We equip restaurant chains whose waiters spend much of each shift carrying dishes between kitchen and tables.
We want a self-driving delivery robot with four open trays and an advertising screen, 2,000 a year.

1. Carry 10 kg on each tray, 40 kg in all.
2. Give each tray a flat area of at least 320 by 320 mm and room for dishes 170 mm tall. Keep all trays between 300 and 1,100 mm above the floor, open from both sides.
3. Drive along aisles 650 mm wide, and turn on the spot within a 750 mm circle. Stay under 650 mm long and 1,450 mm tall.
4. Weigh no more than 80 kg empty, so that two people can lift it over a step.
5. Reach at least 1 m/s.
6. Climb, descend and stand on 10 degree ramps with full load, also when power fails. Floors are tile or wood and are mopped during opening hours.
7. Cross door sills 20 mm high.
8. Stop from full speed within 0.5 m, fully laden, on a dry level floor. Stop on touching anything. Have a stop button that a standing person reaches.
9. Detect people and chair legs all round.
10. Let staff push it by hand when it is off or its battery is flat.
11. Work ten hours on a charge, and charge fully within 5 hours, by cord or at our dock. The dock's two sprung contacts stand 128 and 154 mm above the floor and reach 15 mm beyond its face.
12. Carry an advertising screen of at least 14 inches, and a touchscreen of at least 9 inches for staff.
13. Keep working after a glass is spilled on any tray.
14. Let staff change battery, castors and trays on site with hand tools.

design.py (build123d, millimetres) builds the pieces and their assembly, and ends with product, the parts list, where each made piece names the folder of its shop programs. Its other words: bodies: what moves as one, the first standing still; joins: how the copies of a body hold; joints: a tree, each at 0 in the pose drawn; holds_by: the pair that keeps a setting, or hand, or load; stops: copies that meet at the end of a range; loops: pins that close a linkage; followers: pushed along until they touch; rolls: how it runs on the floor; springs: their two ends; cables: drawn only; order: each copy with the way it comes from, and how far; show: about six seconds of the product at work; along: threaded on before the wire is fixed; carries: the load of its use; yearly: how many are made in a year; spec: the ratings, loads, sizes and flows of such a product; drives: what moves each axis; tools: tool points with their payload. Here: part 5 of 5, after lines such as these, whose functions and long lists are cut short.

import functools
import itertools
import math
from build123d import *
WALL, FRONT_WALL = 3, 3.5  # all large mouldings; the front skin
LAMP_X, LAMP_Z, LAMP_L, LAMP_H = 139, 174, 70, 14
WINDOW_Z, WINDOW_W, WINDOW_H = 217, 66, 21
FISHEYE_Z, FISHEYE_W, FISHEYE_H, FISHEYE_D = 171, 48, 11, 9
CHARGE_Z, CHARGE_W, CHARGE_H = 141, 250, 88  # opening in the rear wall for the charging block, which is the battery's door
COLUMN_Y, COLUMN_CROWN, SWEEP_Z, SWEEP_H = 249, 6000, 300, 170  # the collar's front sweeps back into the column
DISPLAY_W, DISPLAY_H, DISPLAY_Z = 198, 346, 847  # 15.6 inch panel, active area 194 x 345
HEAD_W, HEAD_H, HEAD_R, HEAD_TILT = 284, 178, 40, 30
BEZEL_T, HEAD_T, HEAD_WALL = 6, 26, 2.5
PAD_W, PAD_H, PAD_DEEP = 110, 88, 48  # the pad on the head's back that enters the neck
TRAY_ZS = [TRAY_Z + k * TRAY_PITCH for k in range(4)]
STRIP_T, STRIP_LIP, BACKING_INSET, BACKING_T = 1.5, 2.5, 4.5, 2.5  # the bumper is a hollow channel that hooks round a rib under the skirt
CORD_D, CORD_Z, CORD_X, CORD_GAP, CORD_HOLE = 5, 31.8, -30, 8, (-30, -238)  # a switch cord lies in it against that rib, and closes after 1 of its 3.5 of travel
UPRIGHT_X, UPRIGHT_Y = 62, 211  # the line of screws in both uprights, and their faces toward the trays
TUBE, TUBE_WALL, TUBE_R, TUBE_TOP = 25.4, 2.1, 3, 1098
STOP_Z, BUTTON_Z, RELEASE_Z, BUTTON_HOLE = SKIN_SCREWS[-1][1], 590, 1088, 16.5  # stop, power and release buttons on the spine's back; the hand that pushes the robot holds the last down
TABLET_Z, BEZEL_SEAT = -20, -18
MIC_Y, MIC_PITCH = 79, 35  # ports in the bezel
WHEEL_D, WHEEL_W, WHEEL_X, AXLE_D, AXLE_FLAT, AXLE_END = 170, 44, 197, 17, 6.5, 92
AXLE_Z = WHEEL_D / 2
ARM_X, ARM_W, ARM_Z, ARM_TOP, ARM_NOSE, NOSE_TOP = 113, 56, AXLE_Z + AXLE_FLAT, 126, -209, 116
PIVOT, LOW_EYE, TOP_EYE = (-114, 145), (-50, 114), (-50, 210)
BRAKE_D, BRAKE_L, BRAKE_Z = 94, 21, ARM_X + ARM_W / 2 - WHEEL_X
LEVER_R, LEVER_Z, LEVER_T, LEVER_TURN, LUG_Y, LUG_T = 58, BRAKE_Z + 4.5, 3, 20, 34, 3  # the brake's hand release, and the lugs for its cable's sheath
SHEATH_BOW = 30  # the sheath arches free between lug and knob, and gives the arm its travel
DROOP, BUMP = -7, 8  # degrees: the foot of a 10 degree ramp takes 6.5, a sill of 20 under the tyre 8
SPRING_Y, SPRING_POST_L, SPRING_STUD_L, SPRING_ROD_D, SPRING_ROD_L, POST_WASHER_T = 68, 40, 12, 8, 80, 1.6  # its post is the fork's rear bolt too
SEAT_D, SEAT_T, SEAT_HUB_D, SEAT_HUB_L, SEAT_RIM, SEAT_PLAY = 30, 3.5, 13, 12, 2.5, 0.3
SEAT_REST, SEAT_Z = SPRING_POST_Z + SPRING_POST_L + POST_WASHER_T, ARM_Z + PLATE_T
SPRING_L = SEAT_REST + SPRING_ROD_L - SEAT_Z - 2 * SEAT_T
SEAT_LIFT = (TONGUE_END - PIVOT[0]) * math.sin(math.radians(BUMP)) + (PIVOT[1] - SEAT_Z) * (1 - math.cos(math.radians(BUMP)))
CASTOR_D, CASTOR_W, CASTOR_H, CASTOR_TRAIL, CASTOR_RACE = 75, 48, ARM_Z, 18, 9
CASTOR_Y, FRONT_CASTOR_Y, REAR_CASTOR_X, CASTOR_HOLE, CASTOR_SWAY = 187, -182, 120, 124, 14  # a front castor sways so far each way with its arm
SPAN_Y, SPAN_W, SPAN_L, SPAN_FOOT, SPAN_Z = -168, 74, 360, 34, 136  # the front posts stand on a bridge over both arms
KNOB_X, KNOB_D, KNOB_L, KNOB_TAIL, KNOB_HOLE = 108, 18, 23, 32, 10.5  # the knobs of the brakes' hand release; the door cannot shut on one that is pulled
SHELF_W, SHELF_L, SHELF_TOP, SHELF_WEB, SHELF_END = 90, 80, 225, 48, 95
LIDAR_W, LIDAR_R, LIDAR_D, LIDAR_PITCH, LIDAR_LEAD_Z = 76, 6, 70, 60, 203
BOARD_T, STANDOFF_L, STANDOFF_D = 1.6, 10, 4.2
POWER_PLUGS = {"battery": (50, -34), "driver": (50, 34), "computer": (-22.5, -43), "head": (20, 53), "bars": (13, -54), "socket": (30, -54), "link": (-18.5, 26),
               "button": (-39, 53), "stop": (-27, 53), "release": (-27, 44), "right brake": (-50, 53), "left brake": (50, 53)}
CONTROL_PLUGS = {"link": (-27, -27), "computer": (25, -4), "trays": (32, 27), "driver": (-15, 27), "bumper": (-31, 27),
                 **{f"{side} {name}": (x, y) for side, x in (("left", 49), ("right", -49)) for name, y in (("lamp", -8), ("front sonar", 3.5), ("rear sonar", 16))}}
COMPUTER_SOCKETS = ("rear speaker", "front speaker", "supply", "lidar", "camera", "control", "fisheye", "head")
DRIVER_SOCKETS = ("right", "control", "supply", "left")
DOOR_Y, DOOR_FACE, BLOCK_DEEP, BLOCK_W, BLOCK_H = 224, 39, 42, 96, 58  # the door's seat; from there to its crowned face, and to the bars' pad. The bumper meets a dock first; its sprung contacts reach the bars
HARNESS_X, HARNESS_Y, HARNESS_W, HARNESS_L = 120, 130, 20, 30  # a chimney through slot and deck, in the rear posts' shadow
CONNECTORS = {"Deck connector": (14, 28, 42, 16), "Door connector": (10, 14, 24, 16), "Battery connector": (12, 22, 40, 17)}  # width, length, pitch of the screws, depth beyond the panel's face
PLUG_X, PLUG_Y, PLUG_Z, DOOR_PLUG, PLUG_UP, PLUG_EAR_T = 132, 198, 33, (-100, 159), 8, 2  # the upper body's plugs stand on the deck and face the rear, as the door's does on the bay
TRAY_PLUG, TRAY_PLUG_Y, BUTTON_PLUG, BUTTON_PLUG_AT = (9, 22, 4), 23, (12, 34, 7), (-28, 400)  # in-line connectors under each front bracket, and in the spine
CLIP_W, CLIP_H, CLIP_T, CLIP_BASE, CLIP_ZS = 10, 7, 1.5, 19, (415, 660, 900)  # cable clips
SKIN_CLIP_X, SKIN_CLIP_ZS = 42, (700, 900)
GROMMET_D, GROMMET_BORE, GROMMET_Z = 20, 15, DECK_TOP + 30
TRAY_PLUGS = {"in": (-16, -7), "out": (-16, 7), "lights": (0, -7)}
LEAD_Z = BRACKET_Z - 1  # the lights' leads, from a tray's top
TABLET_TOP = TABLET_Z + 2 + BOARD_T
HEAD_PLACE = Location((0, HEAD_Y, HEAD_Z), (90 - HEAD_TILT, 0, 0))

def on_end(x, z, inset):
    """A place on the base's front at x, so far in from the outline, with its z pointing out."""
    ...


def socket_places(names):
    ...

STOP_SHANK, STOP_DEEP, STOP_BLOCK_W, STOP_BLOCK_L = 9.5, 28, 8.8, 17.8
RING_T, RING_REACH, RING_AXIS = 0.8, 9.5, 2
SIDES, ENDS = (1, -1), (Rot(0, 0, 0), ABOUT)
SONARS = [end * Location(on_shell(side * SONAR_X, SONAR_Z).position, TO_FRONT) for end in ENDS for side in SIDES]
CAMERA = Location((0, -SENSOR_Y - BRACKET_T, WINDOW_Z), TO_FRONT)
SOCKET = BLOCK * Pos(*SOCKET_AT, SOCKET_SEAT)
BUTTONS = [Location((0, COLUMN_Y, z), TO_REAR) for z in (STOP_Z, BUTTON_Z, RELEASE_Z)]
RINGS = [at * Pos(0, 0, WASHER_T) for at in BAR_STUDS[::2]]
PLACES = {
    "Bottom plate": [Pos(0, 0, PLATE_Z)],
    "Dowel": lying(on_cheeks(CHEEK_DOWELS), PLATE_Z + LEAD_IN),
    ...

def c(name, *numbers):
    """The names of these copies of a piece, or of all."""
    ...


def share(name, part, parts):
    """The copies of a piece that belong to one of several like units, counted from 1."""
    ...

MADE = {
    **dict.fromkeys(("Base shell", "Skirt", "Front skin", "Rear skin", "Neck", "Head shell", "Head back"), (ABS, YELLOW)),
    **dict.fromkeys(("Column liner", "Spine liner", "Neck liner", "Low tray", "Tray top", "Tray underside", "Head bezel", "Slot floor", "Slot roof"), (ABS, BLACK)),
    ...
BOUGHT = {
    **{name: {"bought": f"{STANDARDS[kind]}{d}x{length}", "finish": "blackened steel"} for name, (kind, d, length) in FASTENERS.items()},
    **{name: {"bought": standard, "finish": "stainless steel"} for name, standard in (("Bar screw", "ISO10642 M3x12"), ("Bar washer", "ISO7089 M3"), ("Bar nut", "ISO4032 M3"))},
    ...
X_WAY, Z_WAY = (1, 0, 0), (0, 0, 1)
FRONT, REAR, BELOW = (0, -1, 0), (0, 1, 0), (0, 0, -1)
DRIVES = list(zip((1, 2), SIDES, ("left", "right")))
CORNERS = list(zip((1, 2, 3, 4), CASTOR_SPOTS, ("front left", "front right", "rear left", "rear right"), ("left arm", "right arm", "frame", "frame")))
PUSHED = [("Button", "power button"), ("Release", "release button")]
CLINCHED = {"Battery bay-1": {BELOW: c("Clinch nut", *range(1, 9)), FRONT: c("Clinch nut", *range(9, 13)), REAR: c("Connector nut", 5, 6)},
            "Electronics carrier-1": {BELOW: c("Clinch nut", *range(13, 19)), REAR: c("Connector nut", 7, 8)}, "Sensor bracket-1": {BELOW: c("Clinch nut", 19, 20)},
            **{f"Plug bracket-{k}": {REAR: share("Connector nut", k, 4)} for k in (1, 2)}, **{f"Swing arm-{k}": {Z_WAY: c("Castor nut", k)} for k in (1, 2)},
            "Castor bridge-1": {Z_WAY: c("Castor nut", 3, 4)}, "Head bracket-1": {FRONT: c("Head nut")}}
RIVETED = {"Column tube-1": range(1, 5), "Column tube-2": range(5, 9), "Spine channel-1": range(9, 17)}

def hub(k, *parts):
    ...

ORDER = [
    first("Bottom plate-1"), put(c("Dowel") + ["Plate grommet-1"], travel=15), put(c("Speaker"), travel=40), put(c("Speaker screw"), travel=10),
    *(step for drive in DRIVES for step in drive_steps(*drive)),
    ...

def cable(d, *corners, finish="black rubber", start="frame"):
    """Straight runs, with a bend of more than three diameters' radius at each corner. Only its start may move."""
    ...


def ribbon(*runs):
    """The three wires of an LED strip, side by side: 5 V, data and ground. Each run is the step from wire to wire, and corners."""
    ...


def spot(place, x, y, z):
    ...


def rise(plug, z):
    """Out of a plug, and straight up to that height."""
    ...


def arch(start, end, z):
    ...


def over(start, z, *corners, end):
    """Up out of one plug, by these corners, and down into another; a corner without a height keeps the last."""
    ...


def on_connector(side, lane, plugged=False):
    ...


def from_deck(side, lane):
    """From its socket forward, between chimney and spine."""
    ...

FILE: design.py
def down_chimney(side, lane, z, *corners, end):
    """From its plug on the deck, in a loop that lets it be pulled, down the chimney and on at that height."""
    plug, loop, chimney = on_connector(side, lane, plugged=True), side * (PLUG_X + 36), HARNESS_Y + 8 * lane
    way = [plug, (plug.X, plug.Y + 18, plug.Z), (loop, plug.Y + 18, plug.Z - 12), (loop, chimney, plug.Z)]
    return [*way, *over(Vector(side * HARNESS_X, chimney, plug.Z), z, *corners, end=end)]


def from_door(d, lane, *corners, finish="black rubber"):
    """Through the door's hollow, with slack that lets the door stand 60 off, to its plug."""
    plug = spot(PLACES["Door connector"][0], lane, 0, -CONNECTORS["Door connector"][3])
    return cable(d, *corners, plug + Vector(45 + 2 * lane, 13.3), plug + Vector(0, 13.3), plug, finish=finish)


def hand_release(side, name):
    """The wire from a brake's lever to its lug, and its sheath from there to the knob."""
    x, z = side * (WHEEL_X + LEVER_Z), AXLE_Z + LEVER_R
    lever, lug, knob = [f"{name} lever", [x, -4, z], REAR], [f"{name} arm", [x, LUG_Y + LUG_T / 2, z], REAR], ["frame", [side * KNOB_X, DOOR_Y - KNOB_TAIL, CHARGE_Z], REAR]
    start, end = Vector(lug[1]), Vector(knob[1])
    crest = ["frame", list((start + end) / 2 + Vector(0, 0, SHEATH_BOW)), [round(v, 4) for v in (end - start).normalized()]]
    return {"d": 1.5, "finish": "steel", "through": [lever, lug]}, {"d": 5, "finish": "black plastic", "through": [lug, crest, knob]}


def into_head(x, y, socket):
    """Up the column at x, y, along behind the head bracket, and through the head's pad into one of the three sockets."""
    behind = spot(HEAD_PLACE, 12 * socket, 0, -PAD_DEEP - 20)
    return [(x, y, behind.Z - (behind.Y - y) / math.tan(math.radians(HEAD_TILT))), behind, spot(HEAD_PLACE, 12 * socket, 0, TABLET_Z - 5)]


def button_lead(d, lane, button, half, *corners):
    """From the tabs at a button's back to the connector in the spine, with a fold that lets the skin stand off while it is plugged."""
    plug, at, step = spot(PLACES["Button connector"][0], 0, -BUTTON_PLUG[1] / 2, BUTTON_PLUG[2] / 2), button.position, 3.6 * lane
    tab = Vector(STOP_BLOCK_W / 2, plug.Y + 1.5, at.Z - half)
    fold = [(plug.X + x, plug.Y, plug.Z + z) for x, z in ((56 + step, 75), (56 + step, -30 - step), (28 - step, -30 - step), (28 - step, 36 - step), (step, 36 - step), (step, 0))]
    return cable(d, *rise(tab, at.Z - 22), *corners, *fold)


def up_column(lane, aside, top_x, socket):
    """Across the deck, and up the clips on a column tube to the head."""
    x, y, z = UPRIGHT_X - TUBE / 2 - IN_CLIP, aside - UPRIGHT_Y - TUBE / 2, on_connector(1, lane).Z
    return [*from_deck(1, lane), (x, -100, z), (x, y, z), (x, y, CLIP_ZS[-1] + 30), (top_x, y, TRAY_ZS[-1]), *into_head(top_x, y, socket)]


def light_lead(level, side):
    """From a tray's connector, between its carrier and its underside, to one strip."""
    strip, z = spot(PLACES["Tray strip"][2 * level + (side > 0)], -72 * side, 0, -0.5), TRAY_ZS[level] + LEAD_Z
    y = TRAY_PLUG_Y + TRAY_PLUG[1] / 2 - UPRIGHT_Y
    return ribbon(((1.1 * side, 0, 0), (2.2 * side, y, z)), ((1.1 * side, -1.1, 0), (2.2 * side, -170, z), (150 * side, -170, z), (188 * side, -125, z)), ((0, -1.1, 1.1), (strip.X, -95, strip.Z), strip))


POWER, CONTROL = ({name: spot(PLACES[board_][0], *at, BOARD_T + 1) for name, at in plugs.items()} for board_, plugs in (("Power board", POWER_PLUGS), ("Control board", CONTROL_PLUGS)))
COMPUTER, DRIVER = ({name: spot(PLACES[unit][0] * at, 0, 0, 0) for name, at in socket_places(sockets).items()} for unit, sockets in (("Computer", COMPUTER_SOCKETS), ("Motor driver", DRIVER_SOCKETS)))
TRAY = [{name: spot(place, *at, BOARD_T + 2.2) for name, at in TRAY_PLUGS.items()} for place in PLACES["Tray board"]]
IN_CLIP = CLIP_T + CLIP_H / 2
BUS, BATTERY_PLUG = TRAY[0]["in"], spot(PLACES["Battery connector"][0], 0, 0, PLUG_UP)
BUS_Z, DOOR_BACK = on_connector(1, 1).Z, spot(PLACES["Door connector"][0], 0, 0, PLUG_UP)
SKIN_LANE, LOOM_END = COLUMN_Y - WALL - IN_CLIP, spot(PLACES["Button connector"][0], 0, BUTTON_PLUG[1] / 2, BUTTON_PLUG[2] / 2)
# Supply: battery 25.2 V, 15 Ah -> its 30 A fuse -> blind-mate connector -> power board; one plated screw hole of that board ties the frame to ground.
#   Drives, 25.2 V, 24 A peak: stop relay -> motor driver. Each hub motor has one channel (15 A, 30 A peak in the phases); phases, Hall sensors and encoder share one cable through the axle.
#     The relay closes only after a resistor has charged the driver; the control board switches that on for 0.3 s, and a 0.2 A resettable fuse guards it.
#     The control board reads the driver's supply, so it finds a short or a welded contact. A diode leads braking current past the open relay.
#   Stop button: one contact feeds the relay's coil, the precharge and the brakes' transistor; the other, 12 V, is the driver's wired enable. Either takes the torque away by itself.
#   Bumper: the control board reads the switch cord against its end resistor, and stops the drives when it is pressed or broken.
#   Brakes, 24 V, 2 x 0.63 A: a transistor on the power board lifts them, and holds them at half the voltage. Without current they are on.
#     For pushing, battery -> 2 A fuse -> release button lifts them for as long as it is held, also with the stop pressed or the robot off; the robot shuts down at 23 V, which leaves charge for that.
#     With a dead battery or none, the two knobs behind the door lift them.
#   12 V, two converters of 3 A behind the power button and a 5 A fuse: one -> computer (with lidar, base cameras and speakers), 2.2 A peak;
#     the other -> head (with both displays, top camera and microphones), 1.2 A peak, and control board, 0.9 A.
#   On the control board: 3.3 V for its own logic; 5 V, 3 A -> lamps and sonars, 0.15 A, and a 2 A fuse -> tray boards and tray lights, 1.55 A at full white.
#   Charging, 29.4 V, 4.5 A: bars -> charging relay -> diode, or socket -> diode; then a 6.3 A fuse -> battery. The diodes keep bars and socket dead off the charger.
#     The cord charger's plug bridges the socket's third pin to minus. That takes the driver's enable away, and the control board reads it.
# The watts in the parts' names are peaks. Ten hours from 378 Wh allow a mean of 37 W: 27 with dimmed displays and lights, and 10 for drives and brakes a quarter of the time.
CABLES = [
    cable(7, BATTERY_PLUG, (0, 10, BATTERY_PLUG.Z), (0, -30, 190), *rise(POWER["battery"], 190)[::-1], finish="red rubber"),
    cable(7, *arch(POWER["driver"], DRIVER["supply"], 184), finish="red rubber"),
    # each motor's lead loops forward under the carrier, and each brake's arches over its arm
    *(lead for _, side, name in DRIVES for lead in (
        cable(7, (side * (AXLE_END + 1), 0, AXLE_Z), (side * 62, 0, AXLE_Z), (side * 62, -60, AXLE_Z), (DRIVER[name].X, -60, 131), *rise(DRIVER[name], 131)[::-1], start=f"{name} arm"),
        cable(3, *arch(Vector(side * (WHEEL_X + BRAKE_Z + BRAKE_L / 2), 0, AXLE_Z + BRAKE_D / 2), POWER[f"{name} brake"], 182), start=f"{name} arm"))),
    *(part for _, side, name in DRIVES for part in hand_release(side, name)),
    # charging: a wire to a ring terminal on each bar, and the socket's three, to the door's connector and on to the power board
    from_door(2.5, 3.2, *(spot(RINGS[0], x, 0, RING_AXIS) for x in (RING_REACH, 28)), (-14, 254, 176), (-34, 252, 176), finish="red rubber"),
    from_door(2.5, 0.6, *(spot(RINGS[1], x, 0, RING_AXIS) for x in (RING_REACH, 28)), (-14, 252, 110), (-44, 250, 110)),
    from_door(4, -2.7, spot(SOCKET, -6, 0, -8), spot(SOCKET, -42, 0, -8)),
    *(cable(4, DOOR_BACK + Vector(dx, 0), *over(DOOR_BACK + Vector(dx, -40), z, (DOOR_BACK.X + dx, 110), (-62, 45), (-62, y), end=POWER[name])) for name, dx, z, y in (("bars", 3, 220, -70), ("socket", -3, 226, -55))),
    # between boards, computer and driver
    cable(4, *over(POWER["computer"], 208, (-52, -40), (-52, 70), end=COMPUTER["supply"])),
    cable(5, *over(POWER["link"], 182, (-41, -110), end=CONTROL["link"])),
    cable(3, *over(CONTROL["computer"], 208, (52, -60), (52, 75), end=COMPUTER["control"])),
    cable(4, *arch(CONTROL["driver"], DRIVER["control"], 180)),
    # lidar, depth camera, fisheye and speakers to the computer
    cable(4, *over(Vector(0, 0, SHELF_TOP), LIDAR_LEAD_Z, (0, 70), (COMPUTER["lidar"].X, 90, 206), end=COMPUTER["lidar"])),
    cable(4, CAMERA.position, (0, -190, WINDOW_Z), (52, -70, 214), (52, 70, 214), *rise(COMPUTER["camera"], 214)[::-1]),
    cable(3, spot(PLACES["Fisheye"][0], 0, 0, -12), (0, -236, FISHEYE_Z), (80, -234, FISHEYE_Z), (80, -195, 202), (58, -120, 202), (58, 80, 202), *rise(COMPUTER["fisheye"], 202)[::-1]),
    cable(3, (0, SPAN_Y + 20, 72), (0, -100, 72), (-27, -60, 100), (-27, DRIVER["control"].Y, 100), (-27, DRIVER["control"].Y, 214), (-57, 38, 214), (-57, 75, 214), *rise(COMPUTER["front speaker"], 214)[::-1]),
    cable(3, (-20, CASTOR_Y, 72), (-40, CASTOR_Y, 72), (-54, CASTOR_Y, 86), (-70, CASTOR_Y, 86), (-70, 140, 86), (-96, 106, 86), (-96, 106, 203), *rise(COMPUTER["rear speaker"], 203)[::-1]),
    # the bumper's switch cord to the control board, through the bottom plate
    cable(3, on_end(CORD_X, CORD_Z, BACKING_INSET).position, *over(Vector(*CORD_HOLE, CORD_Z), 150, (-80, -228), (-80, -195, 192), (-34, -165), end=CONTROL["bumper"])),
    # sonars and lamps to the control board, under the shell's hatch
    *(lead for k, side, name in DRIVES for lead in (
        cable(3, *rise(CONTROL[f"{name} front sonar"], 210), (side * 100, CONTROL[f"{name} front sonar"].Y, 210), (side * 100, -195, 210), spot(SONARS[k - 1], 0, 0, -36), spot(SONARS[k - 1], 0, 0, -18)),
        cable(3, *rise(CONTROL[f"{name} rear sonar"], 232), (side * 71, CONTROL[f"{name} rear sonar"].Y, 232), (side * 71, 130, 232), (side * 88, 195, 232), (side * 112, 200, 232),
              spot(SONARS[4 - k], 0, 0, -36), spot(SONARS[4 - k], 0, 0, -18)),
        *ribbon(((side * 1.1, -1.1, -1.1), *rise(CONTROL[f"{name} lamp"], 185), (side * 92, CONTROL[f"{name} lamp"].Y, 185), (side * 92, -215, LAMP_Z), *(spot(PLACES["Lamp strip"][k - 1], -12, 0, z) for z in (-14, -0.5)))))),
    # power, stop and release buttons: up the chimney to the right deck connector, as one loom through the grommet, and from the spine's connector to the skin
    *(cable(d, *down_chimney(-1, lane, 206 - 6 * lane, (-HARNESS_X, 95), (-62, 38, 194 - 6 * lane), end=POWER[name])) for d, lane, name in ((3, 1, "button"), (4, 0, "stop"), (3, -1, "release"))),
    cable(6, *from_deck(-1, 0), (0, HARNESS_Y + 8, GROMMET_Z), (0, 234, GROMMET_Z), (0, 234, 333), *rise(LOOM_END, 366)[::-1]),
    button_lead(3, -1, BUTTONS[1], 1.4),
    *(button_lead(d, lane, button, half, *((SKIN_CLIP_X + aside, SKIN_LANE, z) for z in (button.position.Z - 30, BUTTON_Z - 20)))
      for d, lane, button, half, aside in ((4, 0, BUTTONS[0], STOP_BLOCK_L / 2 - 2, -2), (3, 1, BUTTONS[2], 1.4, 2.5))),
    # up the column: 12 V and network to the head, and back down to the display
    cable(4, *down_chimney(1, -1, 223, (HARNESS_X, 98), (58, 35, 194), end=POWER["head"])), cable(4, *up_column(-1, -2.8, 26, 0)),
    cable(5, *down_chimney(1, 0, 213, end=COMPUTER["head"]), finish="blue plastic"), cable(5, *up_column(0, 2.3, 40, 1), finish="blue plastic"),
    cable(5, (-12, -232.5, DISPLAY_Z + 35), *into_head(-12, -232.5, -1)),
    # the tray bus runs from board to board; each feeds its two lights through the connector under its bracket
    cable(3, *down_chimney(1, 1, 200, (HARNESS_X, 80), (68, 10, 196), (68, -110), end=CONTROL["trays"])), cable(3, *from_deck(1, 1), (BUS.X, -100, BUS_Z), (BUS.X, BUS.Y, BUS_Z), BUS),
    *(cable(3, lower["out"], upper["in"]) for lower, upper in zip(TRAY, TRAY[1:])),
    *(cable(3, *rise(plugs["lights"], end.Z), end) for plugs, at in zip(TRAY, PLACES["Tray connector"]) for end in [spot(at, 0, TRAY_PLUG[1] / 2, TRAY_PLUG[2] / 2)]),
    *(wire for level in range(len(TRAY)) for side in SIDES for wire in light_lead(level, side)),
    # in the head: touchscreen, top camera, microphones and aerials
    *(cable(d, *(spot(HEAD_PLACE, *corner) for corner in corners)) for d, corners in (
        (0.4, [(0, 60, -6.5), (0, 60, -13), (0, 38, -13), (0, 38, TABLET_TOP)]), (3, [(0, -76.2, TABLET_TOP + 1.5), (0, -32, TABLET_TOP + 1.5)]),
        (3, [(30, MIC_Y, -4.2), (30, MIC_Y, TABLET_TOP + 1.5), (30, 40, TABLET_TOP + 1.5)]),
        *((1.2, [(side * 96, 4, HEAD_WALL + 0.6 - HEAD_T), (side * 96, 4, TABLET_TOP + 3.5), (side * 50, 4, TABLET_TOP + 3.5)]) for side in SIDES))),
]

product = {
    "name": "Four-tray restaurant delivery robot",
    "yearly": 2000,
    "pieces": {**{name: {"folder": name.lower().replace(" ", "_"), "material": material, "finish": finish} for name, (material, finish) in MADE.items()}, **BOUGHT},
    "bodies": {
        "frame": ["Bottom plate-1"],
        **{f"{name} arm": [copy for piece in ("Swing arm", "Pivot bush", "Axle clamp", "Clamp bolt") for copy in share(piece, k, 2)] + [f"Eye {part}-{2 * k - 1}" for part in ("bolt", "nut")]
           + [f"Castor {part}-{k}" for part in ("stem", "bolt", "nut")] + hub(k, "stator", "encoder", "brake") for k, _, name in DRIVES},
        **{f"{name} wheel": hub(k, "rotor", "cover", "disc", "tyre", "bearing") for k, _, name in DRIVES},  # the bearings' inner rings stand still on the axle
        **{f"{name} lever": hub(k, "lever") for k, _, name in DRIVES},
        **{f"{name} seat": [f"Spring seat-{2 * k - 1}"] for k, _, name in DRIVES},
        **{f"{name} damper": [f"Damper body-{k}"] for k, _, name in DRIVES},
        **{f"{name} rod": [f"Damper rod-{k}"] for k, _, name in DRIVES},
        **{f"{name} hood": [f"Castor hood-{k}"] for k, _, name, _ in CORNERS},
        **{f"{name} wheels": [f"Castor wheels-{k}"] for k, _, name, _ in CORNERS},
        "stop button": ["Stop head-1"],
        **{name: [f"{piece} cap-1"] for piece, name in PUSHED},
    },
    "joins": [
        *([bush, f"Swing arm-{k}", "press"] for k in (1, 2) for bush in share("Pivot bush", k, 2)),
        *([standoff, "Electronics carrier-1", "press"] for standoff in c("Standoff", *range(1, 9))),
        *([f"Standoff-{n}", f"Tray bracket-{n - 9 + n % 2}", "press"] for n in range(9, 17)),
        *([nut_, sheet, "press"] for sheet, sides in CLINCHED.items() for nuts in sides.values() for nut_ in nuts), *([dowel, "Bottom plate-1", "press"] for dowel in c("Dowel")), ["Main fuse-1", "Battery-1", "press"],
        *([nut_, upright, "crimp"] for upright, numbers in RIVETED.items() for nut_ in c("Rivet nut", *numbers)),  # set with a mandrel, like a blind rivet
        ["Left foot-1", "Column tube-1", "weld"], ["Right foot-1", "Column tube-2", "weld"], ["Left foot-2", "Spine channel-1", "weld"], ["Right foot-2", "Spine channel-1", "weld"],  # MIG fillets
        *([f"Cheek plate-{k}", f"{name.title()} cheek-1", "weld"] for k, _, name in DRIVES),
        ["Grommet-1", "Spine channel-1", "snap"], ["Grommet-2", "Lidar shelf-1", "snap"], ["Plate grommet-1", "Bottom plate-1", "snap"], ["Bumper switch-1", "Bumper strip-1", "snap"],
        *([spacer, "Rear skin-1", "glue"] for spacer in c("Skin spacer")), ["Strap pad-1", "Battery strap-1", "glue"], ["Lidar seal-1", "Slot floor-1", "glue"],
        ["Bumper strip-1", "Skirt-1", "glue"], ["Foam pad-1", "Battery bay-1", "glue"], ["Foam pad-2", "Electronics carrier-1", "glue"],
        *([copy, "Base shell-1", "glue"] for copy in c("Lamp lens") + c("Sonar seat") + ["Camera window-1", "Fisheye-1"]),
        *([*pair, "press"] for pair in zip(c("Sonar"), c("Sonar seat"))),
        *([*pair, "glue"] for pair in zip(c("Lamp strip") + c("Tray strip"), c("Lamp lens") + c("Tray light"))),  # by their lit side, with clear silicone
        *([light, tray, "glue"] for k, tray in enumerate(["Low tray-1", *c("Tray top")], 1) for light in share("Tray light", k, 4)),
        *([*pair, "glue"] for pair in zip(c("Light baffle"), c("Tray board"))),
        *([*pair, "glue"] for pair in zip(c("Cable clip"), ["Column tube-1"] * 3 + ["Rear skin-1"] * 2)),
        ["Button connector-1", "Spine channel-1", "glue"], *([*pair, "glue"] for pair in zip(c("Tray connector"), c("Tray bracket")[::2])),
        *([*pair, "glue"] for pair in zip(c("Sensor window") + c("Tray seal"), ["Column liner-1"] * 7 + ["Spine liner-1"] * 3)),
        *([dot, holder, "glue"] for dot, holder in zip(c("Cover dot"), ["Column liner-1"] * 6 + ["Spine liner-1"] * 6 + ["Low tray-1"] * 5)),
        *([*pair, "rests"] for pair in zip(c("Tray mat"), ["Low tray-1", *c("Tray top")])),
        ["Touchscreen-1", "Head bezel-1", "glue"], ["Microphones-1", "Head bezel-1", "glue"], ["Top camera-1", "Head shell-1", "glue"], *([copy, "Head back-1", "glue"] for copy in c("Aerial")),
    ],
    "joints": [
        # it is the floor under tyre and front castor that sets each arm, not a load in the robot
        *(joint for _, side, name in DRIVES for joint in (
            {"name": f"{name} suspension", "type": "hinge", "on": "frame", "moves": f"{name} arm", "at": [side * ARM_X, *PIVOT], "axis": X_WAY, "range": [DROOP, BUMP], "holds_by": "load"},
            {"name": f"{name} drive", "type": "hinge", "on": f"{name} arm", "moves": f"{name} wheel", "at": [side * WHEEL_X, 0, AXLE_Z], "axis": X_WAY},
            {"name": f"{name} hand release", "type": "hinge", "on": f"{name} arm", "moves": f"{name} lever", "at": [side * (WHEEL_X + LEVER_Z), 0, AXLE_Z], "axis": X_WAY, "range": [-LEVER_TURN, 0], "holds_by": "hand"},
            {"name": f"{name} spring", "type": "slide", "on": "frame", "moves": f"{name} seat", "at": [side * ARM_X, SPRING_Y, SEAT_Z], "axis": Z_WAY, "range": [SEAT_REST - SEAT_Z, SEAT_LIFT]},
            {"name": f"{name} damper eye", "type": "hinge", "on": "frame", "moves": f"{name} damper", "at": [side * ARM_X, *TOP_EYE], "axis": X_WAY},
            {"name": f"{name} damper stroke", "type": "slide", "on": f"{name} damper", "moves": f"{name} rod", "at": [side * ARM_X, *LOW_EYE], "axis": Z_WAY})),
        *(joint for _, (x, y), name, body in CORNERS for joint in (
            {"name": f"{name} swivel", "type": "hinge", "on": body, "moves": f"{name} hood", "at": [x, y, CASTOR_H - 20], "axis": Z_WAY},
            {"name": f"{name} castor", "type": "hinge", "on": f"{name} hood", "moves": f"{name} wheels", "at": [x, y + CASTOR_TRAIL, CASTOR_D / 2], "axis": X_WAY})),
        # pressed, the stop button latches until it is twisted; the latch and the twist lie in the bought unit
        {"name": "emergency stop", "type": "slide", "on": "frame", "moves": "stop button", "at": [0, COLUMN_Y + 27, STOP_Z], "axis": FRONT, "range": [0, 4]},
        *({"name": f"{name} stroke", "type": "slide", "on": "frame", "moves": name, "at": list(spot(PLACES[f"{piece} cap"][0], 0, 0, 2)), "axis": FRONT, "range": [0, 2.5]} for piece, name in PUSHED),
    ],
    "loops": [{"between": [f"{name} rod", f"{name} arm"], "at": [side * ARM_X, *LOW_EYE], "axis": X_WAY} for _, side, name in DRIVES],
    "stops": [{"joint": f"{name} suspension", "at": end, "between": [f"Swing arm-{k}", stop]} for k, _, name in DRIVES for end, stop in zip((DROOP, BUMP), share("Stop sleeve", k, 2))],
    "followers": [{"joint": f"{name} spring", "between": [f"Spring seat-{2 * k - 1}", f"Swing arm-{k}", f"Post washer-{2 * k}"], "toward": -1} for k, _, name in DRIVES],
    "springs": [{"copy": f"Rocker spring-{k}", "from": [f"{name} seat", [side * ARM_X, SPRING_Y, SEAT_Z + SEAT_T]], "to": ["frame", [side * ARM_X, SPRING_Y, SEAT_Z + SEAT_T + SPRING_L]]} for k, side, name in DRIVES],
    "drives": [{"joint": f"{name} drive", "by": hub(k, "stator", "rotor"), "rated": 9, "peak": 22, "speed": 810, "brake": True} for k, _, name in DRIVES],
    "rolls": {"along": FRONT, "wheels": [[f"{name} drive", f"Hub tyre-{k}"] for k, _, name in DRIVES] + [[f"{name} castor", f"Castor wheels-{k}"] for k, _, name, _ in CORNERS]},
    "tools": [{"on": copy, "at": [0, 0, z], "payload_kg": 10} for copy, z in zip(c("Tray carrier"), TRAY_ZS)],
    "carries": [{"on": [copy], "newtons": 100} for copy in ["Low tray-1", *c("Tray top")]],
    "cables": CABLES,
    "order": ORDER,
    "show": [{"light": True, "seconds": 0.3}, {"move": {"roll": 700}, "seconds": 2.2}, {"move": {f"{name} swivel": 180 for _, _, name, _ in CORNERS}, "seconds": 1.2}, {"move": {"roll": 0}, "seconds": 2.2}],
    "spec": {"size": [490, 580, 1290], "grams": 66000, "volts": 25.2, "run_hours": 10},
}
